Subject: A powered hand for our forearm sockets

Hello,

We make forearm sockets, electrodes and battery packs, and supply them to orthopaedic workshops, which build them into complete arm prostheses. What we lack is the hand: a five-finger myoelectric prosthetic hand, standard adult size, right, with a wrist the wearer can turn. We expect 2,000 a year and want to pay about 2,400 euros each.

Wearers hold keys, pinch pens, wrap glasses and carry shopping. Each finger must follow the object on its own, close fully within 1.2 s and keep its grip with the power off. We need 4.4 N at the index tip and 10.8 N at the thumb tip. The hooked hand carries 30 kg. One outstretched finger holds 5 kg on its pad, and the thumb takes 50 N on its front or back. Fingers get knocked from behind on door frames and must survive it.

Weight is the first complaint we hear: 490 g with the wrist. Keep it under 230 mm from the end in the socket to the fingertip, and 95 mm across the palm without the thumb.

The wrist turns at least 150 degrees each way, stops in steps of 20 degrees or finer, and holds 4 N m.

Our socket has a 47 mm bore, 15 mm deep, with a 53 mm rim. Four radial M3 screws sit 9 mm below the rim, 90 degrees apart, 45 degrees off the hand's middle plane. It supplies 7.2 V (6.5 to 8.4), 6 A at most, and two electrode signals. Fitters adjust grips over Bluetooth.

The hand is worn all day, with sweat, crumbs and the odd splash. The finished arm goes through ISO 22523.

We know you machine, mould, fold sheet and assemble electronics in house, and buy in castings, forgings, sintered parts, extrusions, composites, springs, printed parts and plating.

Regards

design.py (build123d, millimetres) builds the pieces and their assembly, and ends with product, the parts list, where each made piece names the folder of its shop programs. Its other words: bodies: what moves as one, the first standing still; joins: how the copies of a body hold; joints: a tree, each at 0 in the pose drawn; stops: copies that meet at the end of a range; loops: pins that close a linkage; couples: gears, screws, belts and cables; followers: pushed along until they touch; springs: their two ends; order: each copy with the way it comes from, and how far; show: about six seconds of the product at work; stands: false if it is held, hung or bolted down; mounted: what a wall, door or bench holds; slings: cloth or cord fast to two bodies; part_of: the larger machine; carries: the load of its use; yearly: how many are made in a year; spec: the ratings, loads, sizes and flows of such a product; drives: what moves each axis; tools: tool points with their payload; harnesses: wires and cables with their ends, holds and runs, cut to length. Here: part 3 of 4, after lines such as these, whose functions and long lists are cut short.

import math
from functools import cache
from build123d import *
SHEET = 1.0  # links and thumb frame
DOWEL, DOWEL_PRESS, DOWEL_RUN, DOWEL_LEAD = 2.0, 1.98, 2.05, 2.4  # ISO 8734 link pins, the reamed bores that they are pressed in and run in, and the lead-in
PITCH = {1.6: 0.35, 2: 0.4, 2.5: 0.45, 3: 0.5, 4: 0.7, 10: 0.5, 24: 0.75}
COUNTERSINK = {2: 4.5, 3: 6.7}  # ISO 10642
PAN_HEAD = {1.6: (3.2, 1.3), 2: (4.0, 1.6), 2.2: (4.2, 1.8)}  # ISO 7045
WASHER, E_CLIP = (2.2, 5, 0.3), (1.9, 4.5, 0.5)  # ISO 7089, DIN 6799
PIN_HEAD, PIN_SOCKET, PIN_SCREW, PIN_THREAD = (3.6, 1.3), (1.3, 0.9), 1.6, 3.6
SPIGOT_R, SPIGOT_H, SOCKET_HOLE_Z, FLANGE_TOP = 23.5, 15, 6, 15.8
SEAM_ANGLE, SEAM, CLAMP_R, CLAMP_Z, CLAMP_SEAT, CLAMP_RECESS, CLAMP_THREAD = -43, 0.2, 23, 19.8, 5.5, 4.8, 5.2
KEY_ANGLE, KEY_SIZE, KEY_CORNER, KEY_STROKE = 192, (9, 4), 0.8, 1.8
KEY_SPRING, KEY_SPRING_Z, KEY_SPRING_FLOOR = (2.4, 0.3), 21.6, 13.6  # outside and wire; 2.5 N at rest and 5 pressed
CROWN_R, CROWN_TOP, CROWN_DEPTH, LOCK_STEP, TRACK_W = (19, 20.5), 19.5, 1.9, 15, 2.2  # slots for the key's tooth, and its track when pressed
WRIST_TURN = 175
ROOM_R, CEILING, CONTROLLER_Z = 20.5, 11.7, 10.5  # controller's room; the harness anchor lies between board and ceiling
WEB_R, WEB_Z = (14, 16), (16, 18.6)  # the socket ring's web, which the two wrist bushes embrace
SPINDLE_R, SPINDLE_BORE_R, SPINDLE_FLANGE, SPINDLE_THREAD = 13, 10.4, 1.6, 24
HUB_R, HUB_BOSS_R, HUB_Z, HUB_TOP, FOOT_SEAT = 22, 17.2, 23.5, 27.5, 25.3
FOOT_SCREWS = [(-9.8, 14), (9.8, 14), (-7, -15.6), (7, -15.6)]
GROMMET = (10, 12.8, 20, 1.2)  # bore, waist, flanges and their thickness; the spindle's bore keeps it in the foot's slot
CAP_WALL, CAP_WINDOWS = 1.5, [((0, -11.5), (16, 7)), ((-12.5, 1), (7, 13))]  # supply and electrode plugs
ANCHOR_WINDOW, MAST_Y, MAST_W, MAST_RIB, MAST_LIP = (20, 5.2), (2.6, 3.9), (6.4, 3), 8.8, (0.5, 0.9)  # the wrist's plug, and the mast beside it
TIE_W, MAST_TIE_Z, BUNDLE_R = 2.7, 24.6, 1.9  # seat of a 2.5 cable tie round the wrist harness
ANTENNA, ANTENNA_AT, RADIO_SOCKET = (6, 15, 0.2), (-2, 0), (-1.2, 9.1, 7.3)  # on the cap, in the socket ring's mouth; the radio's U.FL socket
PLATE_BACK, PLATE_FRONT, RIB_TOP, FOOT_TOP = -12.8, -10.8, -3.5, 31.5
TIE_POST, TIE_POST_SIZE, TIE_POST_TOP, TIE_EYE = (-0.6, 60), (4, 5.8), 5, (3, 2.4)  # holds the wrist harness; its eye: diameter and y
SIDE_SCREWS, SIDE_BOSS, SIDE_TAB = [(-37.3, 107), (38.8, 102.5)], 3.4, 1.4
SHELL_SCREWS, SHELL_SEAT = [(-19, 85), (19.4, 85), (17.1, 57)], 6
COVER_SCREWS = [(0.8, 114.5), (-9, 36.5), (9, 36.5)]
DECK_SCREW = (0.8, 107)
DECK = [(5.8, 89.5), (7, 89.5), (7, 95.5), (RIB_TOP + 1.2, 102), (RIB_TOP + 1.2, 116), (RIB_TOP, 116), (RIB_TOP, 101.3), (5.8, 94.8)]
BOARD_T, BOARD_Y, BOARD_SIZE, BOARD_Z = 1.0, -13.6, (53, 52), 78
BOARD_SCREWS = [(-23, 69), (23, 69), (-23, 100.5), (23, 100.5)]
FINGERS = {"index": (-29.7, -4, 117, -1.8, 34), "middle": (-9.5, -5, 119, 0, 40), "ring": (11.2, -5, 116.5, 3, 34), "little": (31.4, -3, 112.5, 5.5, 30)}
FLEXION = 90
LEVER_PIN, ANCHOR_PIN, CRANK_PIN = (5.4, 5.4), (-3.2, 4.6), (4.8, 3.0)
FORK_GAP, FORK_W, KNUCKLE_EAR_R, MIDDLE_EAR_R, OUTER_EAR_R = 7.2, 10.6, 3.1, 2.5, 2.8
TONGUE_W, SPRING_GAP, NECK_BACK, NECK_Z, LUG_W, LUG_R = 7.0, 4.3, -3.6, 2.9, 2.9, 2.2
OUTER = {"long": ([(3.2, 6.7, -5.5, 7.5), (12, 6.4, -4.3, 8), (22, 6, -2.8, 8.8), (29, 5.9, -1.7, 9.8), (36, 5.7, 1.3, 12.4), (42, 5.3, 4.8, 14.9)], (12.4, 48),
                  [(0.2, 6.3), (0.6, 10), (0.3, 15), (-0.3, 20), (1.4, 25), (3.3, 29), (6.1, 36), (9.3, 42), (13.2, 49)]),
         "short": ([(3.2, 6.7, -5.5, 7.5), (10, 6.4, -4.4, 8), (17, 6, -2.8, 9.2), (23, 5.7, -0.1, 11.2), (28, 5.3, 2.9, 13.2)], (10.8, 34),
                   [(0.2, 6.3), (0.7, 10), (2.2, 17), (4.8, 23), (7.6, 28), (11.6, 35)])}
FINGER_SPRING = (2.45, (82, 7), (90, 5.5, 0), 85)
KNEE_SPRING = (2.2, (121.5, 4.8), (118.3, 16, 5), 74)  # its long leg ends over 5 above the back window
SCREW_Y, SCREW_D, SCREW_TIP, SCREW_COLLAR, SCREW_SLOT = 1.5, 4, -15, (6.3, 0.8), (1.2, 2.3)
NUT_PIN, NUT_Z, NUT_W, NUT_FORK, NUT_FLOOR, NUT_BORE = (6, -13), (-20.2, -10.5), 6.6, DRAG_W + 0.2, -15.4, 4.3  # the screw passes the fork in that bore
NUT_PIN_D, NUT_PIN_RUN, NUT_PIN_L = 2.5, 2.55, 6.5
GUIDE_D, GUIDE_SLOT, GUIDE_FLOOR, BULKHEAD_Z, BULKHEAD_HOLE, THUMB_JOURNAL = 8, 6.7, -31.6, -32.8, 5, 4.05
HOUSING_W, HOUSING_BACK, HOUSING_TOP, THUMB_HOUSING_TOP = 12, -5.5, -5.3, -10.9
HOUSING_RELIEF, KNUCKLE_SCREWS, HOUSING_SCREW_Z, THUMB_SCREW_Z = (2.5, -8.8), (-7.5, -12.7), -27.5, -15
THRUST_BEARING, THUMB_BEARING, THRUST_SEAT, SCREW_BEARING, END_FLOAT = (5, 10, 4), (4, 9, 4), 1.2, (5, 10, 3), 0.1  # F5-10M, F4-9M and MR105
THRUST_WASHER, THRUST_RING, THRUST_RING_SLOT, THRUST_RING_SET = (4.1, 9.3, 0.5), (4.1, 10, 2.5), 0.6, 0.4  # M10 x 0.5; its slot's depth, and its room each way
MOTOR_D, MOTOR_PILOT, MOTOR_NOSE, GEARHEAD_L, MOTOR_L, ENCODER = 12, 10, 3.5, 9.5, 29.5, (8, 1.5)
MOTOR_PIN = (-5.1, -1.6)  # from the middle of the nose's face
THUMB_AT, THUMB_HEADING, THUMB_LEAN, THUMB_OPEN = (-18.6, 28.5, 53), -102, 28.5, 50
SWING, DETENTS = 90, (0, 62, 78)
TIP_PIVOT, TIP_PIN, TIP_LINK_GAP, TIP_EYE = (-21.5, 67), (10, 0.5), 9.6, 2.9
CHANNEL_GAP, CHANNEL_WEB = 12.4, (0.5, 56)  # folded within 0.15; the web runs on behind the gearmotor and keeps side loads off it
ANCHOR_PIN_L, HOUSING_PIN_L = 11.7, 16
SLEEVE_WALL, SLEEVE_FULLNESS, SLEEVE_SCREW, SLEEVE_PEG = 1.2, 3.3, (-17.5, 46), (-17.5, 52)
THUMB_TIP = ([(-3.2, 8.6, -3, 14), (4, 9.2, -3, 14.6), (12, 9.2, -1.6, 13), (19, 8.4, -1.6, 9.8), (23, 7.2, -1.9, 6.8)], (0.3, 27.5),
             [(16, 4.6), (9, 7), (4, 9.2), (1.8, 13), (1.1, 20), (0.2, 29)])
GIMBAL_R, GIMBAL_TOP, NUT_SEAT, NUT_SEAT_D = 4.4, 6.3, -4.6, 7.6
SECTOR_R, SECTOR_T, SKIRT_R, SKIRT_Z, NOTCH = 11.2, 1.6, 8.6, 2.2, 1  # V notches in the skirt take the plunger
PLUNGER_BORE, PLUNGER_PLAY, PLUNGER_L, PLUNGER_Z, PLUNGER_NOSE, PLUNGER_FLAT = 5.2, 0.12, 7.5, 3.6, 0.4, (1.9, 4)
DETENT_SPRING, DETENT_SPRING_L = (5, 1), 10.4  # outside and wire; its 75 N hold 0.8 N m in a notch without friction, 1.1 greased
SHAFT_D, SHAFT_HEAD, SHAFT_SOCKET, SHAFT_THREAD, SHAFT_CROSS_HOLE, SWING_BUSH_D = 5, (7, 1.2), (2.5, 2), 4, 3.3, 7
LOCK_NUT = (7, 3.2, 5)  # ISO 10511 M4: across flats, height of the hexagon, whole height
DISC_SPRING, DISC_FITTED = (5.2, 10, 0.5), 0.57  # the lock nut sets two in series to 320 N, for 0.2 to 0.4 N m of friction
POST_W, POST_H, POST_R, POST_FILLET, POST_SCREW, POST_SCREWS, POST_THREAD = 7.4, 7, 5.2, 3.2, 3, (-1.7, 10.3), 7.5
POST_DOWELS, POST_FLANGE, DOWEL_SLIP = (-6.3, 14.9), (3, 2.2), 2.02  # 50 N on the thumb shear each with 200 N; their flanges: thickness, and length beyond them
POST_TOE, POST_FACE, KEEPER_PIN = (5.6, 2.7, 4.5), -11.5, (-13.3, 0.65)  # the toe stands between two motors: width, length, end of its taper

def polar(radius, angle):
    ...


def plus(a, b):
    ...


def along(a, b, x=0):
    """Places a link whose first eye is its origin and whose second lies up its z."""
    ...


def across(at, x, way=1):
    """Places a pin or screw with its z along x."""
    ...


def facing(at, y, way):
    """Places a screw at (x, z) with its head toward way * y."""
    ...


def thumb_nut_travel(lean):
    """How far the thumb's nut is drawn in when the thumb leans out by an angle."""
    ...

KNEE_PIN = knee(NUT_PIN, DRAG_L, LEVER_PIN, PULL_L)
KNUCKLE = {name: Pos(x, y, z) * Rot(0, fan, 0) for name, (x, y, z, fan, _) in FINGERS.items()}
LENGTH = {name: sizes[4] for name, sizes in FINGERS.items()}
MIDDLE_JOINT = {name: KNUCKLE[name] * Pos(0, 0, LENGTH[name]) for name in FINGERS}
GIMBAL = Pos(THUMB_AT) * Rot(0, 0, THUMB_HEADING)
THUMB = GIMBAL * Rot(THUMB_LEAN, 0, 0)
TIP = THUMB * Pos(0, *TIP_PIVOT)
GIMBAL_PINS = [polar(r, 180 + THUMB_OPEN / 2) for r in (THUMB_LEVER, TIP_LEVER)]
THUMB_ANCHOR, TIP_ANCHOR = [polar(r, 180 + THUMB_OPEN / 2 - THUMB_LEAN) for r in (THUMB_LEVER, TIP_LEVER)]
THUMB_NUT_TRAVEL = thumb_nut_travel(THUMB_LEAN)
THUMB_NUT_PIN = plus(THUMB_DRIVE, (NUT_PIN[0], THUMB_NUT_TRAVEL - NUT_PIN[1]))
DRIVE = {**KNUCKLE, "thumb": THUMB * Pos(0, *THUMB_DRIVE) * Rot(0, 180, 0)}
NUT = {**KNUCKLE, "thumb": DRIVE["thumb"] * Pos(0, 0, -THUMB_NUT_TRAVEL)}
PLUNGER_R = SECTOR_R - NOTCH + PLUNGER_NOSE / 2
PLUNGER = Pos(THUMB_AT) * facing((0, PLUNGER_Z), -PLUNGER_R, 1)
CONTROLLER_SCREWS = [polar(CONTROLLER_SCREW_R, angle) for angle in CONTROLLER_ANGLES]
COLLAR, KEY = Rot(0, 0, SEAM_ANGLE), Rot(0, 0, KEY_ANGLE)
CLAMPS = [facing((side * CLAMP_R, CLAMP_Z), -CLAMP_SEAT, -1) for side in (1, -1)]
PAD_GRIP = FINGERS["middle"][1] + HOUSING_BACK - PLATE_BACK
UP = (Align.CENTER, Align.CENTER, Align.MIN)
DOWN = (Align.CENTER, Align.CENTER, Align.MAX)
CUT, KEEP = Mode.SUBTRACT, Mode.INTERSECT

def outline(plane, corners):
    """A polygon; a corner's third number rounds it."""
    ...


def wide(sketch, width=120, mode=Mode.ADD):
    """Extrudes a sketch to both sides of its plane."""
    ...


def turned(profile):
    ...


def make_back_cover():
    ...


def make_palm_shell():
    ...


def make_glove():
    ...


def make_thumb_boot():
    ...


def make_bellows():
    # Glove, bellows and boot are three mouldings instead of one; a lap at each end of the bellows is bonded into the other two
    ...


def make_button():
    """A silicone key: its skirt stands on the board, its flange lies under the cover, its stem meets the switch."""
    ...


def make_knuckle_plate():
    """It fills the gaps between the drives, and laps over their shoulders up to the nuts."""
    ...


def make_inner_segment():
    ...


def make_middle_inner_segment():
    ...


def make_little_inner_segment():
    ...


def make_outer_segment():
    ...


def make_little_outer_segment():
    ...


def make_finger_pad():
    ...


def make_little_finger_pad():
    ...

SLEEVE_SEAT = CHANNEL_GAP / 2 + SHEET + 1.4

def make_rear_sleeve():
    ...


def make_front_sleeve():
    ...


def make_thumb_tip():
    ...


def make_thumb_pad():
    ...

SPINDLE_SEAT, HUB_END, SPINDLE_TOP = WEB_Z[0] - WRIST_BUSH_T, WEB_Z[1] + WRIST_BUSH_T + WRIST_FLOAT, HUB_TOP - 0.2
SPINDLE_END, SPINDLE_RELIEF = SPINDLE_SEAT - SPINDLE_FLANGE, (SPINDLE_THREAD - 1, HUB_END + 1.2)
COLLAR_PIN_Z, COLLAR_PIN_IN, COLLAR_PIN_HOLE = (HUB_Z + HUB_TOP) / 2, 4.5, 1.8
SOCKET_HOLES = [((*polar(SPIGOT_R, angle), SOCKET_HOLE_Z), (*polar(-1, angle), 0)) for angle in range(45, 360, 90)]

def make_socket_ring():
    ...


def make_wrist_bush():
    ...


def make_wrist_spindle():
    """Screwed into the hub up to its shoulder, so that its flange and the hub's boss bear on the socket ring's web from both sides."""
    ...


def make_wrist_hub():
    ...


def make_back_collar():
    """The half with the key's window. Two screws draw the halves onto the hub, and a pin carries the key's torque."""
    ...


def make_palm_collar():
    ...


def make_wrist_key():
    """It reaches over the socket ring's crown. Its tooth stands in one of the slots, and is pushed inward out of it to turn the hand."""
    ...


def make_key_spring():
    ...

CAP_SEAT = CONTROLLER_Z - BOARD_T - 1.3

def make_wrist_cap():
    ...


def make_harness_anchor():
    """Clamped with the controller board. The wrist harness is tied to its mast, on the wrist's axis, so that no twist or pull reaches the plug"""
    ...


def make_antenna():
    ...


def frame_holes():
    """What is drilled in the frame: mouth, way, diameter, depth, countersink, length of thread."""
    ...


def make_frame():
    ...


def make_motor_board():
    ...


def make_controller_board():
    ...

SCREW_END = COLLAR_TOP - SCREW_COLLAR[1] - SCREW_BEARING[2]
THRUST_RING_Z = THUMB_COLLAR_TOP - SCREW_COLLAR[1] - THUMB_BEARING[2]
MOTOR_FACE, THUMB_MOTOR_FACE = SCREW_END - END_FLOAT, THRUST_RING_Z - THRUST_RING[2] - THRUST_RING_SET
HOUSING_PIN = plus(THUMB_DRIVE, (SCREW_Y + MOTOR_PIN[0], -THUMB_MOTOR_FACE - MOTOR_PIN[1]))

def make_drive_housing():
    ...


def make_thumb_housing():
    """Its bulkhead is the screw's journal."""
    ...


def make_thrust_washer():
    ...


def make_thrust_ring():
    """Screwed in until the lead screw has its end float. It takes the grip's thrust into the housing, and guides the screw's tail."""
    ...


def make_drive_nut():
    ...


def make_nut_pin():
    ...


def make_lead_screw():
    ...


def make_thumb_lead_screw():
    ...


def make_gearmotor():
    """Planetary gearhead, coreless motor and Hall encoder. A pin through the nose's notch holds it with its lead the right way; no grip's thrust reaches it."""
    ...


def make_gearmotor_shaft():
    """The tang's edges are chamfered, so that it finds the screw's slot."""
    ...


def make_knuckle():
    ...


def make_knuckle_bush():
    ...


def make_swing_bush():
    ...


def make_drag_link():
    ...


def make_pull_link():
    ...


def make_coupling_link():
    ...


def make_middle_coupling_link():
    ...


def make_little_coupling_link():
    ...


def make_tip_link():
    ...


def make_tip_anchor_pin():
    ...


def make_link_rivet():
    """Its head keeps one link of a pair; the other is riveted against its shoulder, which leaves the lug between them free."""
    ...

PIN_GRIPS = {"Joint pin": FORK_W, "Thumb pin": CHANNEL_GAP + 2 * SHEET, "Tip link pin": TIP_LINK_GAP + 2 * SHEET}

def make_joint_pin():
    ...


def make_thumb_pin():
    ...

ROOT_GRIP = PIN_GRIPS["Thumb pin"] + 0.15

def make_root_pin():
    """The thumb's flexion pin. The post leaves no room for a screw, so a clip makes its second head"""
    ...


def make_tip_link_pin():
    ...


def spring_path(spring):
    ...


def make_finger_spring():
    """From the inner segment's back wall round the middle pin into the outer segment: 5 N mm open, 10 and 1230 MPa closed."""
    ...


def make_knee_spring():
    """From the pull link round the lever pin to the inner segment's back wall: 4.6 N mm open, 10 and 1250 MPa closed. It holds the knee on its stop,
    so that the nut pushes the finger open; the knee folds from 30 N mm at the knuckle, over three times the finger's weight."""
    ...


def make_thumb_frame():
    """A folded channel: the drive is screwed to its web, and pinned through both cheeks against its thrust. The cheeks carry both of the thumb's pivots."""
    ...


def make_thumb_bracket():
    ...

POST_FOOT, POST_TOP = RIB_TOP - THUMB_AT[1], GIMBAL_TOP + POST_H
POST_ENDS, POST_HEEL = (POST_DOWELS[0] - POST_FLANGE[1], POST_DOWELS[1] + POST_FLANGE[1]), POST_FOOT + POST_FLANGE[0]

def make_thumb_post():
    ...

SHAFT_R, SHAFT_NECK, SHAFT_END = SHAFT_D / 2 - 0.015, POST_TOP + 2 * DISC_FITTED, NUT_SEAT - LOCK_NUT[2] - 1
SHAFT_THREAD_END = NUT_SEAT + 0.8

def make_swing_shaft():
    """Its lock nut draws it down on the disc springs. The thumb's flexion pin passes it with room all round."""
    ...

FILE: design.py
def make_detent_plunger():
    """A square wedge. A pin across its flat keeps the edge upright, and keeps it in the post until the bracket is on."""
    r, nose = (PLUNGER_BORE - PLUNGER_PLAY) / 2, PLUNGER_NOSE / 2
    with BuildPart() as plunger:
        Cylinder(r, PLUNGER_L, align=DOWN)
        wide(outline(Plane.XZ, [(-nose, 0), (nose, 0), (nose + 10, -10), (-nose - 10, -10)]), mode=KEEP)
        with Locations((0, PLUNGER_FLAT[0], 0)):
            Box(10, 2, PLUNGER_FLAT[1], align=(Align.CENTER, Align.MIN, Align.MAX), mode=CUT)
    return plunger.part


def make_detent_spring():
    return coil(*DETENT_SPRING, DETENT_SPRING_L)


# ---------------------------------------------------------------- standard parts

def ring(bore, outside, width):
    with BuildPart() as part:
        Cylinder(outside / 2, width, align=UP)
        Hole(bore / 2)
    return part.part


def thrust_seat(bore, outside, _):
    return ring(bore + 0.2, outside, THRUST_SEAT)


def thrust_race(bore, outside, height):
    return ring(bore, outside - 0.2, height - THRUST_SEAT)


def coil(outside, wire, length):
    return ring(outside - 2 * wire, outside, length)


def make_e_clip():
    with BuildPart() as clip:
        add(ring(*E_CLIP))
        Box(E_CLIP[1], 0.85 * E_CLIP[0], 2, align=(Align.MIN, Align.CENTER, Align.CENTER), mode=CUT)
    return clip.part


def make_lock_nut():
    flats, hexagon, height = LOCK_NUT
    with BuildPart() as nut:
        with BuildSketch():
            RegularPolygon(flats / 2, 6, major_radius=False)
        extrude(amount=hexagon)
        turned([(0, hexagon), (flats / 2 - 0.2, hexagon), (flats / 2 - 0.2, height, 0.6), (0, height)])
        Hole(SHAFT_THREAD / 2)
    return nut.part


def make_disc_spring():
    bore, outside, thickness = DISC_SPRING
    with BuildPart() as spring:
        turned([(bore / 2, 0), (outside / 2, DISC_FITTED - thickness), (outside / 2, DISC_FITTED), (bore / 2, thickness)])
    return spring.part


def make_grommet():
    bore, waist, flange, lip = GROMMET
    grip = FOOT_TOP + 0.3 - HUB_TOP
    with BuildPart() as grommet:
        turned([(bore / 2, -lip, 1), (flange / 2, -lip, 0.8), (flange / 2, 0), (waist / 2, 0), (waist / 2, grip), (flange / 2, grip),
                (flange / 2, grip + lip, 0.8), (bore / 2, grip + lip, 1)])
    return grommet.part


def dowel(length, diameter=DOWEL, lead_in=0.2):
    with BuildPart() as pin:
        Cylinder(diameter / 2, length, align=UP)
        chamfer(pin.edges().filter_by(GeomType.CIRCLE), lead_in)
    return pin.part


def shank(d, length, point=0.12):
    return [(0, -length), (d / 2 - min(point, 0.4) * d, -length), (d / 2, point * d - length)]


def hex_socket(z, across_flats, depth):
    with BuildSketch(Plane.XY.offset(z)) as socket:
        RegularPolygon(across_flats / 2, 6, major_radius=False)
    extrude(socket.sketch, -depth, mode=CUT)


def pan_screw(d, length, point=0.12, large_head=None):
    head, height = large_head or PAN_HEAD[d]
    with BuildPart() as screw:
        turned([*shank(d, length, point), (d / 2, 0), (head / 2, 0), (head / 2, height, 0.5 * height), (0, height)])
        with Locations(Pos(0, 0, height), Pos(0, 0, height) * Rot(0, 0, 90)):
            Box(0.5 * head, 0.12 * head, 0.55 * height, align=DOWN, mode=CUT)
    return screw.part


def countersunk_screw(d, length):
    with BuildPart() as screw:
        turned([*shank(d, length), (d / 2, (d - COUNTERSINK[d]) / 2), (COUNTERSINK[d] / 2, 0), (0, 0)])
        hex_socket(0, 0.62 * d, 0.44 * d)
    return screw.part


def cap_screw(d, length):
    with BuildPart() as screw:
        turned([*shank(d, length), (d / 2, 0), (0.9 * d, 0), (0.9 * d, d, 0.2), (0, d)])
        hex_socket(d, 0.8 * d, 0.55 * d)
    return screw.part


# ---------------------------------------------------------------- assembly

LONG = ("index", "middle", "ring")
LINK_SIDES, TIP_LINK_SIDES = (LUG_W / 2 + 0.1, -LUG_W / 2 - 0.1 - SHEET), (TIP_LINK_GAP / 2, -TIP_LINK_GAP / 2 - SHEET)
SCREW_AXIS = Pos(0, SCREW_Y, 0)
FINGER_PIVOTS = [*KNUCKLE.values(), *MIDDLE_JOINT.values()]
PIVOTS = [*((place, FORK_W) for place in FINGER_PIVOTS), (TIP, PIN_GRIPS["Thumb pin"]), (TIP * Pos(0, *TIP_PIN), PIN_GRIPS["Tip link pin"])]
LINK_PINS = [*(place * Pos(0, *KNEE_PIN) for place in KNUCKLE.values()), GIMBAL * Pos(0, *GIMBAL_PINS[0])]
LINK_RIVETS = [*(place * across(ANCHOR_PIN, -LINK_SIDES[1]) for place in KNUCKLE.values()), *(place * across(CRANK_PIN, LINK_SIDES[1], -1) for place in MIDDLE_JOINT.values())]
MOTORS = {name: place * SCREW_AXIS * Pos(0, 0, THUMB_MOTOR_FACE if name == "thumb" else MOTOR_FACE) for name, place in DRIVE.items()}
THRUST_BEARINGS = [place * SCREW_AXIS * Pos(0, 0, BULKHEAD_Z) * Rot(180, 0, 0) for place in KNUCKLE.values()]
THUMB_AXIS = DRIVE["thumb"] * SCREW_AXIS
SCREW_BEARINGS = [place * SCREW_AXIS * Pos(0, 0, SCREW_END) for place in KNUCKLE.values()]
THUMB_SCREW_SEATS = [DRIVE["thumb"] * facing((0, z), HOUSING_BACK - SHEET, -1) for z in (HOUSING_SCREW_Z, THUMB_SCREW_Z)]
MOTOR_BOARD = Pos(0, BOARD_Y, BOARD_Z) * Rot(90, 0, 0)
CONTROLLER = Pos(0, 0, CONTROLLER_Z) * Rot(0, 180, 0)


def coupling_places(names):
    """The two links of a finger lie opposite ways, so that each is riveted fast at one end."""
    ends = {name: (ANCHOR_PIN, plus(CRANK_PIN, (0, LENGTH[name]))) for name in names}
    return [KNUCKLE[name] * along(*ends[name][::sense], x) for name in names for x, sense in zip(LINK_SIDES, (1, -1))]


def copies(shape, places):
    return [place * shape for place in places]


if __name__ == "__main__":
    bore, outside, width = SCREW_BEARING
    assembly = Compound(children=[
        Location() * make_socket_ring(),  # Socket ring-1
        Location() * make_wrist_cap(),  # Wrist cap-1
        CONTROLLER * make_controller_board(),  # Controller board-1
        Location() * make_harness_anchor(),  # Harness anchor-1
        Pos(*ANTENNA_AT, CAP_WALL) * make_antenna(),  # Antenna-1
        *copies(pan_screw(2, 6), [Pos(*at, CAP_SEAT) * Rot(180, 0, 0) for at in CONTROLLER_SCREWS]),  # Cap screw
        *copies(make_wrist_bush(), [Pos(0, 0, WEB_Z[0]) * Rot(180, 0, 0), Pos(0, 0, WEB_Z[1])]),  # Wrist bush
        Location() * make_wrist_spindle(),  # Wrist spindle-1
        Location() * make_wrist_hub(),  # Wrist hub-1
        COLLAR * facing((0, COLLAR_PIN_Z), COLLAR_PIN_IN - HUB_R, -1) * dowel(6),  # Collar pin-1
        COLLAR * make_back_collar(),  # Back collar-1

        COLLAR * make_palm_collar(),  # Palm collar-1
        KEY * make_wrist_key(),  # Wrist key-1
        KEY * across((0, KEY_SPRING_Z), KEY_SPRING_FLOOR) * make_key_spring(),  # Key spring-1
        *copies(cap_screw(2.5, 10), [COLLAR * clamp for clamp in CLAMPS]),  # Clamp screw
        *copies(cap_screw(2.5, 6), [Pos(*at, FOOT_SEAT) * Rot(180, 0, 0) for at in FOOT_SCREWS]),  # Foot screw
        Location() * make_frame(),  # Frame-1
        Pos(0, 0, HUB_TOP) * make_grommet(),  # Grommet-1
        MOTOR_BOARD * make_motor_board(),  # Motor board-1
        *copies(pan_screw(2, 4), [facing(at, BOARD_Y - BOARD_T, -1) for at in BOARD_SCREWS]),  # Board screw
        Location() * make_knuckle_plate(),  # Knuckle plate-1
        Location() * make_palm_shell(),  # Palm shell-1
        *copies(pan_screw(2, 6), [*(facing(at, SHELL_SEAT + 1.5, 1) for at in SHELL_SCREWS), facing(DECK_SCREW, DECK[3][0], 1)]),  # Shell screw
        *copies(pan_screw(1.6, 4), [facing(at, SIDE_TAB, 1) for at in SIDE_SCREWS]),  # Side screw
        Location() * make_back_cover(),  # Back cover-1
        *copies(pan_screw(2.2, 6.5, 0.8), [facing(at, PLATE_FRONT, 1) for at in COVER_SCREWS]),  # Cover screw
        Location() * make_button(),  # Button-1
        Location() * make_glove(),  # Glove-1
        Location() * make_bellows(),  # Bellows-1
        *copies(make_drive_housing(), KNUCKLE.values()),  # Drive housing
        DRIVE["thumb"] * make_thumb_housing(),  # Thumb housing-1
        *copies(make_gearmotor(), MOTORS.values()),  # Gearmotor
        *copies(make_gearmotor_shaft(), MOTORS.values()),  # Gearmotor shaft
        *copies(dowel(12), [MOTORS[name] * across(MOTOR_PIN, -6) for name in FINGERS]),  # Motor pin
        THUMB * across(HOUSING_PIN, -HOUSING_PIN_L / 2) * dowel(HOUSING_PIN_L),  # Housing pin-1
        *copies(make_lead_screw(), [place * SCREW_AXIS for place in KNUCKLE.values()]),  # Lead screw
        THUMB_AXIS * make_thumb_lead_screw(),  # Thumb lead screw-1
        *copies(thrust_seat(*THRUST_BEARING), THRUST_BEARINGS),  # Thrust bearing seat
        *copies(thrust_race(*THRUST_BEARING), [place * Pos(0, 0, THRUST_SEAT) for place in THRUST_BEARINGS]),  # Thrust bearing race
        *copies(ring(6.5, outside, width), SCREW_BEARINGS),  # Screw bearing outer
        *copies(ring(bore, 6.4, width), SCREW_BEARINGS),  # Screw bearing inner
        THUMB_AXIS * Pos(0, 0, BULKHEAD_Z - THRUST_WASHER[2]) * make_thrust_washer(),  # Thrust washer-1
        THUMB_AXIS * Pos(0, 0, THRUST_RING_Z) * thrust_seat(*THUMB_BEARING),  # Thumb bearing seat-1
        THUMB_AXIS * Pos(0, 0, THRUST_RING_Z + THRUST_SEAT) * thrust_race(*THUMB_BEARING),  # Thumb bearing race-1
        THUMB_AXIS * Pos(0, 0, THRUST_RING_Z - THRUST_RING[2]) * make_thrust_ring(),  # Thrust ring-1
        *copies(make_drive_nut(), NUT.values()),  # Drive nut
        *copies(make_nut_pin(), [place * across(NUT_PIN, -NUT_PIN_L / 2) for place in NUT.values()]),  # Nut pin
        *copies(make_drag_link(), [*(place * along(NUT_PIN, KNEE_PIN) for place in KNUCKLE.values()), THUMB * along(THUMB_NUT_PIN, THUMB_ANCHOR)]),  # Drag link
        *copies(make_pull_link(), [place * along(KNEE_PIN, LEVER_PIN) for place in KNUCKLE.values()]),  # Pull link
        *copies(make_knuckle(), KNUCKLE.values()),  # Knuckle
        *copies(make_knuckle_bush(), [place * across((0, 0), TONGUE_W / 2, -1) for place in KNUCKLE.values()]),  # Knuckle bush
        *copies(countersunk_screw(2, 10), [place * facing((0, z), HOUSING_BACK - PAD_GRIP, -1) for z in KNUCKLE_SCREWS for place in KNUCKLE.values()]),  # Knuckle screw
        *copies(countersunk_screw(2, 5), [place * facing((0, HOUSING_SCREW_Z), HOUSING_BACK - PAD_GRIP, -1) for place in KNUCKLE.values()]),  # Housing screw
        *copies(make_inner_segment(), [KNUCKLE["index"], KNUCKLE["ring"]]),  # Inner segment
        KNUCKLE["middle"] * make_middle_inner_segment(),  # Middle inner segment-1
        KNUCKLE["little"] * make_little_inner_segment(),  # Little inner segment-1
        *copies(make_coupling_link(), coupling_places(["index", "ring"])),  # Coupling link
        *copies(make_middle_coupling_link(), coupling_places(["middle"])),  # Middle coupling link
        *copies(make_little_coupling_link(), coupling_places(["little"])),  # Little coupling link
        *copies(make_outer_segment(), [MIDDLE_JOINT[name] for name in LONG]),  # Outer segment
        MIDDLE_JOINT["little"] * make_little_outer_segment(),  # Little outer segment-1
        *copies(make_finger_pad(), [MIDDLE_JOINT[name] for name in LONG]),  # Finger pad
        MIDDLE_JOINT["little"] * make_little_finger_pad(),  # Little finger pad-1
        *copies(make_finger_spring(), MIDDLE_JOINT.values()),  # Finger spring
        *copies(make_knee_spring(), [place * Pos(0, *LEVER_PIN) for place in KNUCKLE.values()]),  # Knee spring
        *copies(make_joint_pin(), [place * across((0, 0), grip / 2) for place, grip in PIVOTS[:8]]),  # Joint pin
        *copies(make_thumb_pin(), [place * across((0, 0), grip / 2) for place, grip in PIVOTS[8:9]]),  # Thumb pin
        *copies(make_tip_link_pin(), [place * across((0, 0), grip / 2) for place, grip in PIVOTS[9:]]),  # Tip link pin
        *copies(pan_screw(PIN_SCREW, 3, large_head=PIN_HEAD), [place * across((0, 0), -grip / 2 - 0.1, -1) for place, grip in PIVOTS]),  # Pin screw
        *copies(dowel(6), [place * across((0, 0), -3) for place in LINK_PINS]),  # Link pin
        *copies(make_link_rivet(), LINK_RIVETS),  # Link rivet
        *copies(dowel(12), [place * across(LEVER_PIN, -6) for place in KNUCKLE.values()]),  # Lever pin
        Pos(THUMB_AT) * make_thumb_post(),  # Thumb post-1
        *copies(countersunk_screw(POST_SCREW, 16), [facing((THUMB_AT[0], THUMB_AT[2] + z), PLATE_BACK, -1) for z in POST_SCREWS]),  # Post screw
        *copies(dowel(6), [Pos(THUMB_AT) * facing((0, z), POST_HEEL, -1) for z in POST_DOWELS]),  # Post dowel
        Pos(THUMB_AT) * Pos(0, 0, POST_TOP) * Rot(180, 0, 0) * make_swing_bush(),  # Swing bush-1
        *copies(make_disc_spring(), [GIMBAL * Pos(0, 0, POST_TOP), GIMBAL * Pos(0, 0, SHAFT_NECK) * Rot(180, 0, 0)]),  # Disc spring
        PLUNGER * make_detent_plunger(),  # Detent plunger-1
        PLUNGER * Pos(0, 0, -PLUNGER_L - DETENT_SPRING_L) * make_detent_spring(),  # Detent spring-1
        Pos(THUMB_AT) * across(KEEPER_PIN, -3) * dowel(6),  # Keeper pin-1
        GIMBAL * make_thumb_bracket(),  # Thumb bracket-1
        GIMBAL * make_swing_shaft(),  # Swing shaft-1
        GIMBAL * Pos(0, 0, NUT_SEAT) * Rot(180, 0, 0) * make_lock_nut(),  # Swing nut-1
        THUMB * make_thumb_frame(),  # Thumb frame-1
        GIMBAL * across((0, 0), -PIN_GRIPS["Thumb pin"] / 2, -1) * make_root_pin(),  # Root pin-1
        GIMBAL * across((0, 0), ROOT_GRIP + E_CLIP[2] - PIN_GRIPS["Thumb pin"] / 2, -1) * make_e_clip(),  # Root clip-1
        *copies(ring(*WASHER), THUMB_SCREW_SEATS),  # Thumb washer
        *copies(pan_screw(2, 4), [seat * Pos(0, 0, WASHER[2]) for seat in THUMB_SCREW_SEATS]),  # Thumb screw
        THUMB * make_rear_sleeve(),  # Rear sleeve-1
        THUMB * make_front_sleeve(),  # Front sleeve-1
        *copies(pan_screw(1.6, 2.5), [THUMB * across(SLEEVE_SCREW, side * SLEEVE_SEAT, side) for side in (1, -1)]),  # Sleeve screw
        THUMB * make_thumb_boot(),  # Thumb boot-1
        *copies(make_tip_link(), [THUMB * along(TIP_ANCHOR, plus(TIP_PIVOT, TIP_PIN), x) for x in TIP_LINK_SIDES]),  # Tip link
        THUMB * across(TIP_ANCHOR, -ANCHOR_PIN_L / 2) * make_tip_anchor_pin(),  # Tip anchor pin-1
        TIP * make_thumb_tip(),  # Thumb tip-1
        TIP * make_thumb_pad(),  # Thumb pad-1
    ])


# ---------------------------------------------------------------- product

def spot(place, y_z=(0, 0), x=0):
    return [round(v, 4) for v in (place * Pos(x, *y_z)).position]


def way(place, x, y, z):
    return [round(v, 6) for v in (place * Pos(x, y, z)).position - place.position]


def made(material, finish, *names, **more):
    return {name: {"folder": name.lower().replace(" ", "_"), "material": material, "finish": finish, **more} for name in names}


def bought(what, *names, **more):
    return {name: {"bought": what, **more} for name in names}


def thread(d, start, direction, length, male=False):
    return {"male": male, "d": d, "pitch": PITCH[d], "from": list(start), "to": list(Vector(start) + Vector(direction) * length)}


def put(names, direction=None, travel=20):
    step = {"put": [names] if isinstance(names, str) else list(names)}
    return {**step, "from": list(direction), "travel": travel} if direction else step


def numbered(name, *numbers):
    return [f"{name}-{n}" for n in numbers]


def hinge(name, on, moves, place, at=(0, 0), **more):
    """A hinge across a digit; its angle grows as the digit closes."""
    return {"name": name, "type": "hinge", "on": on, "moves": moves, "at": spot(place, at), "axis": way(place, -1, 0, 0), **more}


SATIN, SILVER_PAINT, GREEN, STEEL = "nickel", "#d2cfc8 paint", "#83946a rubber", "stainless steel"
# The gearmotor's figures are an estimate for its size: 2.5 mN m an ampere through 28:1 at 0.82; mN m continuous (0.82 A) and at the bridges' limit (1 A)
GEARMOTOR_RPM, RATED_TORQUE, PEAK_TORQUE = 945, 47, 57
GEARMOTOR = f"12 x 20 mm coreless DC gear motor 7.2 V 0.82 A, 28:1 planetary, {GEARMOTOR_RPM} rpm, Hall encoder, notched {MOTOR_PILOT} mm pilot"
EFFICIENCY = 0.35 * 0.87 * 0.93  # PTFE-coated and greased thread, nut's guide, link pins
THRUST = 2 * math.pi * EFFICIENCY / PITCH[SCREW_D]  # N for each mN m
DOWEL_PIN = "hardened stainless dowel pin ISO 8734 C1"
pieces = {
    **made("aluminium 6061-T6", SATIN, "Socket ring", "Back collar", "Palm collar"),
    **made("aluminium 6061-T6", "aluminium", "Wrist hub", "Drive housing", "Thumb housing"),
    **made("aluminium A380", SATIN, "Frame", "Inner segment", "Middle inner segment", "Little inner segment", "Outer segment", "Little outer segment",
           "Rear sleeve", "Front sleeve", "Thumb tip"),
    **made("aluminium 7075-T6", "aluminium", "Thumb post", "Wrist spindle"),
    **made("stainless steel 420", STEEL, "Knuckle", "Drag link", "Pull link", "Thumb bracket", "Wrist key"),
    **made("stainless steel 304", STEEL, "Coupling link", "Middle coupling link", "Little coupling link", "Tip link", "Thumb frame"),  # half-hard, yield 760 MPa
    **made("stainless steel 420", STEEL, "Joint pin", "Thumb pin", "Tip link pin", "Root pin", "Nut pin", "Tip anchor pin", "Detent plunger"),
    **made("nickel silver", SATIN, "Link rivet", set=True),  # it does not gall in the stainless knuckle
    **made("stainless steel 420", STEEL, "Swing shaft"),  # bar as sold quenched and tempered, yield 600 MPa
    **made("stainless steel 303", STEEL, "Lead screw", "Thumb lead screw"),
    **made("brass C360", "brass", "Drive nut"),
    **made("phosphor bronze", "bronze", "Knuckle bush", "Swing bush", "Thrust washer", "Thrust ring"),
    **made("spring steel", "steel", "Finger spring", "Knee spring", "Detent spring", "Key spring"),
    **made("acetal (POM)", "black plastic", "Wrist bush"),
    **made("PC-ABS", "white plastic", "Back cover"),
    **made("PC-ABS", SILVER_PAINT, "Palm shell", "Knuckle plate"),
    **made("PC-ABS", "black plastic", "Wrist cap", "Harness anchor"),
    **made("silicone", GREEN, "Glove", "Bellows", "Thumb boot", "Finger pad", "Little finger pad", "Thumb pad"),
    **made("silicone", "#45603f rubber", "Button"),
    **made("FR4", "green", "Motor board", "Controller board"),
    **bought(GEARMOTOR, "Gearmotor", finish="steel", material="steel", grams=16),
    **bought(GEARMOTOR, "Gearmotor shaft", finish="steel", material="steel", grams=0.3),
    **bought("stainless thrust ball bearing F5-10M, 5 x 10 x 4", "Thrust bearing seat", "Thrust bearing race", finish="steel", material="stainless steel 420", grams=0.65),
    **bought("stainless thrust ball bearing F4-9M, 4 x 9 x 4", "Thumb bearing seat", "Thumb bearing race", finish="steel", material="stainless steel 420", grams=0.6),
    **bought("stainless ball bearing MR105, 5 x 10 x 3", "Screw bearing outer", "Screw bearing inner", finish="steel", material="stainless steel 420"),
    **bought("self-adhesive 2.4 GHz film antenna 15 x 6, with 50 mm of 0.81 coax and a U.FL plug", "Antenna", finish="black plastic", material="PET", grams=0.2),
    **bought("disc spring washer DIN 2093 A10, 10 x 5.2 x 0.5, 0.75 high when free", "Disc spring", finish=STEEL, material="spring steel"),
    **bought("slit rubber grommet, bore 10, for a 4 mm wall", "Grommet", finish="black rubber", material="rubber"),
    **bought(f"{DOWEL_PIN} 2 x 6", "Link pin", "Collar pin", "Keeper pin", "Post dowel", finish=STEEL, material="stainless steel 420"),
    **bought(f"{DOWEL_PIN} 2 x 12", "Lever pin", "Motor pin", finish=STEEL, material="stainless steel 420"),
    **bought(f"{DOWEL_PIN} 2 x {HOUSING_PIN_L}", "Housing pin", finish=STEEL, material="stainless steel 420"),
    **bought("truss-head screw M1.6x3, head 3.6", "Pin screw", finish=STEEL, material="stainless steel 304", threads=[thread(PIN_SCREW, (0, 0, 0), (0, 0, -1), 3, True)]),
    **bought("DIN6799 1.9", "Root clip", finish=STEEL),
    **bought("ISO7089 M2", "Thumb washer", finish=STEEL),
    **bought("ISO7045 M1.6x2.5", "Sleeve screw", finish=STEEL),
    **bought("ISO7045 M1.6x4", "Side screw", finish=STEEL),
    **bought("ISO7045 M2x4", "Board screw", "Thumb screw", finish=STEEL),
    **bought("ISO7045 M2x6", "Shell screw", "Cap screw", finish=STEEL),
    **bought("ISO10642 M2x5", "Housing screw", finish=STEEL),
    **bought("ISO10642 M2x10", "Knuckle screw", finish=STEEL),
    **bought("ISO4762 M2.5x6", "Foot screw", finish=STEEL),
    **bought("ISO10642 M3x16", "Post screw", finish=STEEL),
    **bought("ISO4762 M2.5x10", "Clamp screw", finish=STEEL),
    **bought("ISO10511 M4", "Swing nut", finish=STEEL),
    **bought("TAPPING 2.2x6.5", "Cover screw", finish=STEEL),
}
for piece, threads in {
    "Socket ring": [thread(3, *socket_hole, 3) for socket_hole in SOCKET_HOLES] + [thread(2, (*at, CEILING), (0, 0, 1), 3.3) for at in CONTROLLER_SCREWS],
    "Palm collar": [thread(2.5, (side * CLAMP_R, SEAM / 2, CLAMP_Z), (0, 1, 0), CLAMP_THREAD) for side in (1, -1)],
    "Wrist hub": [thread(SPINDLE_THREAD, (0, 0, HUB_END), (0, 0, 1), HUB_TOP - HUB_END)],
    "Wrist spindle": [thread(SPINDLE_THREAD, (0, 0, SPINDLE_TOP), (0, 0, -1), SPINDLE_TOP - SPINDLE_RELIEF[1], True)],
    "Swing shaft": [thread(SHAFT_THREAD, (0, 0, SHAFT_END), (0, 0, 1), SHAFT_THREAD_END - SHAFT_END, True)],
    "Frame": [thread(d, at, direction, length) for at, direction, d, _, _, length in frame_holes() if length],
    "Drive housing": [thread(2, (0, HOUSING_BACK, HOUSING_SCREW_Z), (0, 1, 0), 3)],
    "Thumb housing": [thread(2, (0, HOUSING_BACK, z), (0, 1, 0), 3) for z in (HOUSING_SCREW_Z, THUMB_SCREW_Z)]
    + [thread(THRUST_RING[1], (0, SCREW_Y, THUMB_MOTOR_FACE), (0, 0, 1), THRUST_RING[2] + 2 * THRUST_RING_SET)],
    "Thrust ring": [thread(THRUST_RING[1], (0, 0, 0), (0, 0, 1), THRUST_RING[2], True)],
    "Drive nut": [thread(SCREW_D, (0, SCREW_Y, NUT_Z[0]), (0, 0, 1), NUT_FLOOR - NUT_Z[0])],
    **dict.fromkeys(("Lead screw", "Thumb lead screw"), [thread(SCREW_D, (0, 0, SCREW_TIP), (0, 0, -1), SCREW_TIP - GUIDE_FLOOR, True)]),
    "Knuckle": [thread(2, (0, HOUSING_RELIEF[0], z), (0, -1, 0), 5) for z in KNUCKLE_SCREWS],
    "Thumb frame": [thread(1.6, (side * CHANNEL_GAP / 2, *SLEEVE_SCREW), (side, 0, 0), SHEET) for side in (1, -1)],
    "Thumb post": [thread(POST_SCREW, (0, POST_FOOT, z), (0, 1, 0), POST_THREAD) for z in POST_SCREWS],
    **{pin: [thread(PIN_SCREW, (0, 0, -grip - 0.1), (0, 0, 1), PIN_THREAD)] for pin, grip in PIN_GRIPS.items()},
}.items():
    pieces[piece]["threads"] = threads

bodies = {
    "socket": ["Socket ring-1", "Wrist cap-1", "Controller board-1", "Harness anchor-1", "Antenna-1", *numbered("Wrist bush", 1, 2), *numbered("Cap screw", 1, 2, 3)],
    "palm": ["Frame-1", "Wrist hub-1", "Wrist spindle-1", "Collar pin-1", "Back collar-1", "Palm collar-1", "Key spring-1", *numbered("Clamp screw", 1, 2),
             "Motor board-1", "Knuckle plate-1", "Palm shell-1", "Back cover-1", "Button-1", "Glove-1", "Thumb post-1", "Swing bush-1", "Grommet-1",
             "Detent spring-1", "Keeper pin-1", *numbered("Foot screw", 1, 2, 3, 4), *numbered("Board screw", 1, 2, 3, 4), *numbered("Shell screw", 1, 2, 3, 4),
             *numbered("Cover screw", 1, 2, 3), *numbered("Post screw", 1, 2), *numbered("Post dowel", 1, 2), *numbered("Side screw", 1, 2)],
    "wrist key": ["Wrist key-1"],
}
# Metal threads are set with thread-locker, and screws, pins and friction faces that move are greased; neither is listed
joins = [["Collar pin-1", "Wrist hub-1", "press"], ["Back collar-1", "Wrist hub-1", "clamp"], ["Palm collar-1", "Wrist hub-1", "clamp"],
         ["Glove-1", "Palm shell-1", "snap"], ["Glove-1", "Back cover-1", "snap"], ["Bellows-1", "Glove-1", "glue"], ["Bellows-1", "Thumb boot-1", "glue"],
         ["Thumb boot-1", "Rear sleeve-1", "snap"], ["Thumb boot-1", "Front sleeve-1", "snap"], ["Antenna-1", "Wrist cap-1", "glue"]]
joints = [{"name": "wrist", "type": "hinge", "on": "socket", "moves": "palm", "at": [0, 0, sum(WEB_Z) / 2], "axis": [0, 0, 1], "range": [-WRIST_TURN, WRIST_TURN],
           "after": {"wrist key": KEY_STROKE}, "holds_by": ["Wrist key-1", "Socket ring-1"]},
          {"name": "wrist key", "type": "slide", "on": "palm", "moves": "wrist key", "at": spot(KEY, (0, CLAMP_Z), SPIGOT_R), "axis": way(KEY, -1, 0, 0), "range": [0, KEY_STROKE]}]
stops = [*({"joint": "wrist", "at": end, "between": ["Wrist key-1", "Socket ring-1"]} for end in (-WRIST_TURN, WRIST_TURN)),
         *({"joint": "wrist key", "at": end, "between": ["Wrist key-1", other]} for end, other in ((0, "Back collar-1"), (KEY_STROKE, "Wrist hub-1")))]
springs = [{"copy": "Key spring-1", "from": ["palm", spot(KEY, (0, KEY_SPRING_Z), KEY_SPRING_FLOOR)], "to": ["wrist key", spot(KEY, (0, KEY_SPRING_Z), CROWN_R[0])]}]
loops, couples, drives, tools, groups = [], [], [], [], []


def drive(joint, n, arm, degrees, stroke):
    """What a gearmotor gives through its screw at the ends of the stroke, where the arm is shortest. No brake: the screw, of 3.6 degrees lead, locks itself."""
    gain = THRUST * arm / 1000
    return {"joint": joint, "by": [f"Gearmotor-{n}", f"Gearmotor shaft-{n}"], "rated": round(RATED_TORQUE * gain, 2), "peak": round(PEAK_TORQUE * gain, 2),
            "speed": round(degrees / stroke * PITCH[SCREW_D] * GEARMOTOR_RPM / 60), "brake": False}


def add_drive(name, n, on, case, screw, stroke):
    """Bodies, joints and joins of one linear drive; gives the steps that fill its housing."""
    place = DRIVE[name]
    up, down, side = way(place, 0, 0, 1), way(place, 0, 0, -1), way(place, 1, 0, 0)
    nut, link, pin = f"Drive nut-{n}", f"Drag link-{n}", f"Nut pin-{n}"
    motor = [f"Gearmotor-{n}", f"Gearmotor shaft-{n}"]
    if name == "thumb":
        first, second, keeper = ["Thrust washer-1"], ["Thumb bearing seat-1", "Thumb bearing race-1"], "Thrust ring-1"
        closing = [put(keeper, down), put(motor, down)]
    else:
        first, second, keeper = [f"Thrust bearing seat-{n}", f"Thrust bearing race-{n}"], [f"Screw bearing outer-{n}", f"Screw bearing inner-{n}"], f"Motor pin-{n}"
        closing = [put(motor, down), put(keeper, side)]
        joins.extend([[second[1], screw, "press"], [keeper, case, "press"]])
    bodies[on] += [case, motor[0], keeper, first[0], second[0]]
    bodies.update({f"{name} screw": [screw, motor[1], *first[1:], second[1]], f"{name} nut": [nut, pin], f"{name} drag link": [link]})
    joins.append([pin, nut, "press"])
    joints.extend([{"name": f"{name} screw", "type": "hinge", "on": on, "moves": f"{name} screw", "at": spot(place, (SCREW_Y, MOTOR_FACE + 2)), "axis": up},
                   {"name": f"{name} nut", "type": "slide", "on": on, "moves": f"{name} nut", "at": spot(NUT[name], (SCREW_Y, NUT_FLOOR)), "axis": down,
                    "range": stroke},
                   hinge(f"{name} drag link", f"{name} nut", f"{name} drag link", NUT[name], NUT_PIN)])
    couples.append({"follows": f"{name} screw", "drive": f"{name} nut", "ratio": 360 / PITCH[SCREW_D], "between": [screw, nut]})
    groups.append({"group": f"{name} nut", "steps": [put(nut), put(link, up), put(pin, side)]})
    return [put(first, down), put(screw, down, 40), put(second, down), *closing]


def add_finger(name, n, inner, links, outer, pad):
    root, middle = KNUCKLE[name], MIDDLE_JOINT[name]
    up, right, left = way(root, 0, 0, 1), way(root, 1, 0, 0), way(root, -1, 0, 0)
    knee_pin, (anchor_rivet, crank_rivet) = f"Link pin-{n}", numbered("Link rivet", n, n + 4)
    knuckle, bush, pull, spring, knee_spring, lever_pin = (f"{piece}-{n}" for piece in ("Knuckle", "Knuckle bush", "Pull link", "Finger spring", "Knee spring", "Lever pin"))
    pins, screws = numbered("Joint pin", n, n + 4), numbered("Pin screw", n, n + 4)
    bodies["palm"] += [knuckle, bush, *numbered("Knuckle screw", n, n + 4), f"Housing screw-{n}"]
    bodies.update({f"{name} inner": [inner, lever_pin, spring, knee_spring, *pins, *screws], f"{name} outer": [outer, pad],
                   f"{name} coupling": [*links, anchor_rivet, crank_rivet], f"{name} pull link": [pull, knee_pin]})
    joins.extend([[bush, knuckle, "press"], [lever_pin, inner, "press"], [knee_pin, pull, "press"], [pad, outer, "overmould"],
                  [anchor_rivet, links[1], "stake"], [crank_rivet, links[0], "stake"]])
    stops.append({"joint": f"{name} knuckle", "at": 0, "between": [inner, knuckle]})
    joints.extend([hinge(f"{name} knuckle", "palm", f"{name} inner", root, range=[0, FLEXION]),
                   hinge(f"{name} middle joint", f"{name} inner", f"{name} outer", middle),
                   hinge(f"{name} coupling", "palm", f"{name} coupling", root, ANCHOR_PIN)])
    drive_steps = add_drive(name, n, "palm", f"Drive housing-{n}", f"Lead screw-{n}", [0, 2 * LEVER_PIN[1]])
    joints.append(hinge(f"{name} knee", f"{name} drag link", f"{name} pull link", root, KNEE_PIN))
    loops.extend([{"between": [f"{name} coupling", f"{name} outer"], "at": spot(middle, CRANK_PIN), "axis": right},
                  {"between": [f"{name} pull link", f"{name} inner"], "at": spot(root, LEVER_PIN), "axis": right}])
    for copy, sizes, place, first, last in ((spring, FINGER_SPRING, middle, "inner", "outer"), (knee_spring, KNEE_SPRING, root * Pos(0, *LEVER_PIN), "pull link", "inner")):
        ends = [spot(place * Pos(spring_path(sizes) @ end)) for end in (0, 1)]
        springs.append({"copy": copy, "from": [f"{name} {first}", ends[0]], "to": [f"{name} {last}", ends[1]]})
    drives.append(drive(f"{name} knuckle", n, LEVER_PIN[0], FLEXION, 2 * LEVER_PIN[1]))
    tools.append({"on": pad, "at": spot(middle, OUTER["long" if name in LONG else "short"][1]), "payload_kg": 0.45})
    groups.append({"group": f"{name} digit", "steps": [
        put(knuckle), put(bush, right), put(links[0], right), put(links[1], left), put(anchor_rivet, right),
        {"group": f"{name} lever", "steps": [put(pull), put(knee_spring, way(root, 0, *polar(1, KNEE_SPRING[1][0])))]},
        {"group": f"{name} segment", "steps": [put(inner), put(f"@{name} lever", way(root, 0, *polar(-1, KNEE_SPRING[2][0])), 30), put(lever_pin, right)]},
        put(f"@{name} segment", way(coupling_places([name])[0], 0, 0, 1), 60), put(pins[0], right), put(screws[0], left),
        {"group": f"{name} tip", "steps": [put(outer), put(pad, way(root, 0, 1, 0)), put(spring, way(root, 0, 0, -1))]},  # pads are moulded on
        put(f"@{name} tip", up), put(pins[1], right), put(screws[1], left), put(crank_rivet, left)]})
    groups.append({"group": f"{name} finger", "steps": [
        put(f"Drive housing-{n}"), put(f"@{name} nut", up, 30), *drive_steps, put(f"@{name} digit", up), put(knee_pin, right)]})


add_finger("index", 1, "Inner segment-1", numbered("Coupling link", 1, 2), "Outer segment-1", "Finger pad-1")
add_finger("middle", 2, "Middle inner segment-1", numbered("Middle coupling link", 1, 2), "Outer segment-2", "Finger pad-2")
add_finger("ring", 3, "Inner segment-2", numbered("Coupling link", 3, 4), "Outer segment-3", "Finger pad-3")
add_finger("little", 4, "Little inner segment-1", numbered("Little coupling link", 1, 2), "Little outer segment-1", "Little finger pad-1")

# Thumb
bodies.update({
    "thumb bracket": ["Thumb bracket-1", "Swing shaft-1", "Link pin-5", "Root pin-1", "Root clip-1", "Swing nut-1", *numbered("Disc spring", 1, 2)],
    "thumb": ["Thumb frame-1", "Rear sleeve-1", "Front sleeve-1", "Thumb boot-1", "Bellows-1", *numbered("Thumb screw", 1, 2), *numbered("Sleeve screw", 1, 2),
              *numbered("Thumb washer", 1, 2), "Housing pin-1", "Thumb pin-1", "Pin screw-9"],
    "thumb tip": ["Thumb tip-1", "Thumb pad-1"],
    "thumb tip link": [*numbered("Tip link", 1, 2), "Tip anchor pin-1", "Tip link pin-1", "Pin screw-10"],
    "detent plunger": ["Detent plunger-1"],
})
joins += [["Swing bush-1", "Thumb post-1", "press"], ["Thumb pad-1", "Thumb tip-1", "overmould"],
          ["Link pin-5", "Thumb bracket-1", "press"], ["Keeper pin-1", "Thumb post-1", "press"], ["Root clip-1", "Root pin-1", "snap"],
          ["Housing pin-1", "Thumb housing-1", "press"], *([pin, "Thumb post-1", "press"] for pin in numbered("Post dowel", 1, 2)),
          *(["Tip anchor pin-1", link, "press"] for link in numbered("Tip link", 1, 2))]
joints += [{"name": "thumb swing", "type": "hinge", "on": "palm", "moves": "thumb bracket", "at": spot(GIMBAL, (0, GIMBAL_TOP + POST_H / 2)), "axis": [0, 0, -1],
            "range": [0, SWING], "holds_by": ["Detent plunger-1", "Thumb bracket-1"]},
           {"name": "detent", "type": "slide", "on": "palm", "moves": "detent plunger", "at": spot(PLUNGER, (0, -PLUNGER_L / 2)), "axis": [0, -1, 0], "range": [0, SECTOR_R - PLUNGER_R]},
           hinge("thumb flexion", "thumb bracket", "thumb", THUMB, range=[THUMB_LEAN - THUMB_OPEN, THUMB_LEAN]),  # lateral grips use only 31 of the 50 degrees
           hinge("thumb tip joint", "thumb", "thumb tip", TIP),
           hinge("thumb tip link", "thumb bracket", "thumb tip link", THUMB, TIP_ANCHOR)]
stops += [{"joint": "thumb swing", "at": end, "between": ["Thumb bracket-1", "Thumb post-1"]} for end in (0, SWING)]
stops.append({"joint": "thumb flexion", "at": THUMB_LEAN, "between": ["Thumb tip-1", "Thumb frame-1"]})
TIPWARD, PADWARD, OUTWARD, REAR, FRONT = (way(THUMB, *axis) for axis in ((0, 0, 1), (0, 1, 0), (0, -1, 0), (1, 0, 0), (-1, 0, 0)))

ABOVE, BELOW, PALM_SIDE, BACK = (0, 0, 1), (0, 0, -1), (0, 1, 0), (0, -1, 0)
thumb_drive_steps = add_drive("thumb", 5, "thumb", "Thumb housing-1", "Thumb lead screw-1", [thumb_nut_travel(lean) - THUMB_NUT_TRAVEL for lean in (0, THUMB_OPEN)])
loops += [{"between": ["thumb drag link", "thumb bracket"], "at": spot(THUMB, THUMB_ANCHOR), "axis": REAR},
          {"between": ["thumb tip link", "thumb tip"], "at": spot(TIP, TIP_PIN), "axis": REAR}]
springs.append({"copy": "Detent spring-1", "from": ["palm", spot(PLUNGER, (0, -PLUNGER_L - DETENT_SPRING_L))], "to": ["detent plunger", spot(PLUNGER, (0, -PLUNGER_L))]})
drives.append(drive("thumb flexion", 5, -GIMBAL_PINS[0][0], THUMB_OPEN, -2 * GIMBAL_PINS[0][1]))
tools.append({"on": "Thumb pad-1", "at": spot(TIP, THUMB_TIP[1]), "payload_kg": 1.1})
groups += [
    {"group": "thumb root", "steps": [
        put("Thumb post-1"), put(numbered("Post dowel", 1, 2), BACK), put("Swing bush-1", ABOVE),
        put("Detent spring-1", PALM_SIDE, 40), put("Detent plunger-1", PALM_SIDE, 30), put("Keeper pin-1", (1, 0, 0)),
        put("Thumb bracket-1", BELOW), put("Disc spring-1", ABOVE), put("Disc spring-2", ABOVE), put("Swing shaft-1", ABOVE, 30), put("Swing nut-1", BELOW)]},
    {"group": "thumb", "steps": [
        put("@thumb root"), put("@thumb nut", TIPWARD), put("Link pin-5", REAR), put("Thumb housing-1", TIPWARD, 30), *thumb_drive_steps,
        put("Tip anchor pin-1", FRONT), put("Tip link-1", REAR), put("Tip link-2", FRONT),
        put("Thumb frame-1", OUTWARD, 40), put("Housing pin-1", FRONT), put(numbered("Thumb washer", 1, 2), OUTWARD), put(numbered("Thumb screw", 1, 2), OUTWARD),
        put("Root pin-1", FRONT), put("Root clip-1", BELOW),
        {"group": "thumb tip", "steps": [put("Thumb tip-1"), put("Thumb pad-1", PADWARD)]},
        put("@thumb tip", TIPWARD), put("Thumb pin-1", REAR), put("Pin screw-9", FRONT), put("Tip link pin-1", REAR), put("Pin screw-10", FRONT),
        put("Rear sleeve-1", REAR), put("Sleeve screw-1", REAR), put("Front sleeve-1", FRONT), put("Sleeve screw-2", FRONT)]},
]

order = [
    *groups,
    put("Frame-1"),
    *(step for n, name in enumerate(FINGERS, 1) for step in (put(f"@{name} finger", PALM_SIDE, 50), put([*numbered("Knuckle screw", n, n + 4), f"Housing screw-{n}"], BACK))),
    put("Grommet-1", PALM_SIDE, 30), put("Knuckle plate-1", PALM_SIDE, 30), put("Shell screw-4", PALM_SIDE, 30),
    put("Palm shell-1", PALM_SIDE, 40), put([*numbered("Shell screw", 1, 2, 3), *numbered("Side screw", 1, 2)], PALM_SIDE, 30),
    put("@thumb", PALM_SIDE, 60), put(numbered("Post screw", 1, 2), BACK, 30),
    put("Motor board-1", BACK), put(numbered("Board screw", 1, 2, 3, 4), BACK),
    put("Button-1", BACK), put("Back cover-1", BACK, 40), put(numbered("Cover screw", 1, 2, 3), PALM_SIDE, 60),
    put("Glove-1", PALM_SIDE, 90), put("Bellows-1", TIPWARD, 130), put("Thumb boot-1", TIPWARD, 110),  # all three are stretched on
    {"group": "hub", "steps": [put("Wrist hub-1"), put("Collar pin-1", way(COLLAR, *BACK)), put("Key spring-1", way(KEY, 1, 0, 0))]},
    put("@hub", BELOW), put(numbered("Foot screw", 1, 2, 3, 4), BELOW),
    {"group": "collar", "steps": [put("Back collar-1"), put("Wrist key-1", way(KEY, -1, 0, 0))]},
    put("@collar", way(COLLAR, *BACK), 40), put("Palm collar-1", way(COLLAR, *PALM_SIDE), 40), put(numbered("Clamp screw", 1, 2), way(COLLAR, *BACK), 30),
    {"group": "socket", "steps": [put("Socket ring-1"), put("Wrist bush-1", BELOW, 30), put("Wrist bush-2", ABOVE)]},
    put("@socket", BELOW), put("Wrist spindle-1", BELOW, 40),
    {"group": "cap", "steps": [put("Wrist cap-1"), put("Antenna-1", ABOVE)]},
    put("Harness anchor-1", BELOW, 30), put("Controller board-1", BELOW), put("@cap", BELOW), put(numbered("Cap screw", 1, 2, 3), BELOW),
]

# Rails. VBAT: 7.2 V (6.5 to 8.4), 6 A at most, from the two-cell battery in the forearm socket, through the controller board's inlet and 6.3 A fuse,
# and three wires each way of the wrist harness. +3V3: one 250 mA regulator on each board, for radio and electrodes, and for microcontroller and encoders.
# Each gearmotor has a bridge of a DRV8833 on the motor board, limited to the 1 A that its plug bears; its six-wire lead also brings both encoder phases to the microcontroller.
# Button and buzzer are on the motor board; the electrodes plug into the controller board. There is no brake and no stop button: the screws lock themselves.
VOLTS, PEAK_AMPS = 7.2, 6
WRIST_NETS = ["VBAT"] * 3 + ["GND"] * 3 + ["COMMAND", "REPLY"]


def lead_nets(name):
    return [f"{name.upper()}_M1", f"{name.upper()}_M2", "+3V3", "GND", f"{name.upper()}_A", f"{name.upper()}_B"]


def lead(name, n, clocked, run, holds=None):
    """A gearmotor's own six wires, which leave its encoder sideways."""
    encoder = MOTORS[name] * Pos(0, 0, -MOTOR_L - 0.7) * Rot(0, 0, clocked)
    wires = zip(lead_nets(name), ("red", "white", "blue", "black", "yellow", "green"), (0.8, 0.8, 0.01, 0.01, 0.001, 0.001))
    return {"name": f"{name.capitalize()} lead", "after": "Thumb frame-1" if holds else "Motor board-1", "holds": holds or {}, "runs": [["motor", *run, "board"]],
            "ends": {"motor": {"on": f"Gearmotor-{n}", "by": "lead", "at": spot(encoder, x=ENCODER[0] / 2), "out": way(encoder, 1, 0, 0), "row": way(encoder, 0, 1, 0), "pitch": 0.8},
                     "board": {"board": "Motor board-1", "ref": f"J{n}", "after": "Motor board-1", "keyed": "five like plugs, told apart by a numbered sleeve on each lead"}},
            "wires": [[net, f"motor.{pin}", f"board.{pin}", f"AWG30 silicone {colour}", amps] for pin, (net, colour, amps) in enumerate(wires, 1)]}


# The thumb's six wires lie flat on the back of the frame's web, under the sleeve.
THUMB_HOLDS = {"web": {"by": "tape", "on": "Thumb frame-1", "at": spot(THUMB, (-25.7, 30), 2.5), "along": way(THUMB, 0.25, 0, -1)},
               "side": {"by": "tape", "on": "Thumb frame-1", "at": spot(THUMB, (-17.5, 15), 8.4), "along": way(THUMB, 0, 0.45, -0.9)},
               "cheek": {"tie": "Thumb frame-1", "at": spot(THUMB, (-9, 2), 8.4), "along": way(THUMB, 0, 0.7, -0.7)},
               "post": {"tie": "Thumb post-1", "at": [-23.7, 8, 52], "along": BACK}}
harnesses = [
    lead("index", 1, -90, [20, [-25.5, -12, 44.5], [-22.5, -15.3, 44.5]]),
    lead("middle", 2, -50, [22, [-4, -11, 45], [-1, -15, 44]]),
    lead("ring", 3, -110, [20, [6, -12, 43.5], [9, -16, 44]]),
    lead("little", 4, -90, [20, [23.5, -12, 42.5], [21.5, -15.3, 45]]),
    lead("thumb", 5, -105, [34, spot(THUMB, (-25.5, CHANNEL_WEB[1]), 2.5), "web", 20.5, spot(THUMB, (-25.3, 23.5), 7.5), "side", 16, "cheek", 40, [-26, 17, 45], "post",
                           40, [-18, 3, 44], [-12, -7, 43], [-10.5, -14, 43.5]], THUMB_HOLDS),
    {"name": "Wrist", "after": "Knuckle plate-1",
     "ends": {"controller": {"board": "Controller board-1", "ref": "J2"}, "motors": {"board": "Motor board-1", "ref": "J6"}},
     # The slack between the two ties takes the wrist's turn, and lets the anchor be tied on outside the socket ring.
     "holds": {"mast": {"tie": "Harness anchor-1", "at": [0, MAST_Y[0] - BUNDLE_R, MAST_TIE_Z], "along": ABOVE, "after": "Harness anchor-1"},
               "post": {"tie": "Frame-1", "at": [TIE_POST[0], TIE_POST_TOP + BUNDLE_R + 0.1, TIE_POST[1]], "along": ABOVE}},
     "runs": [["controller", 6, "mast", 66, [0, 1, 33], [7, 6, 42], "post", 35, [0, 9, 78], "motors"]],
     "wires": [[net, f"controller.{pin}", f"motors.{pin}", f"AWG26 silicone {colour}", PEAK_AMPS / 3 if pin < 7 else 0.01]
               for pin, (net, colour) in enumerate(zip(WRIST_NETS, ["red"] * 3 + ["black"] * 3 + ["yellow", "green"]), 1)]},
    {"name": "Antenna lead", "after": "Controller board-1",
     "ends": {"radio": {"on": "Controller board-1", "by": "U.FL", "at": RADIO_SOCKET, "out": BELOW, "exit": [1, 0, 0]},
              "antenna": {"on": "Antenna-1", "by": "lead", "at": [ANTENNA_AT[0] + ANTENNA[0] / 2, ANTENNA_AT[1], CAP_WALL + 0.7], "out": [1, 0, 0]}},
     "runs": [["radio", 50, [11, 10, 4.5], [17, 3, 3.5], [11, -3, 2.5], "antenna"]],
     "cables": [{"kind": "coax", "d": 0.81, "from": "radio", "to": "antenna"}]},
]


def curl(index, middle, ring_finger, little):
    return {f"{name} knuckle": angle for name, angle in zip(FINGERS, (index, middle, ring_finger, little))}
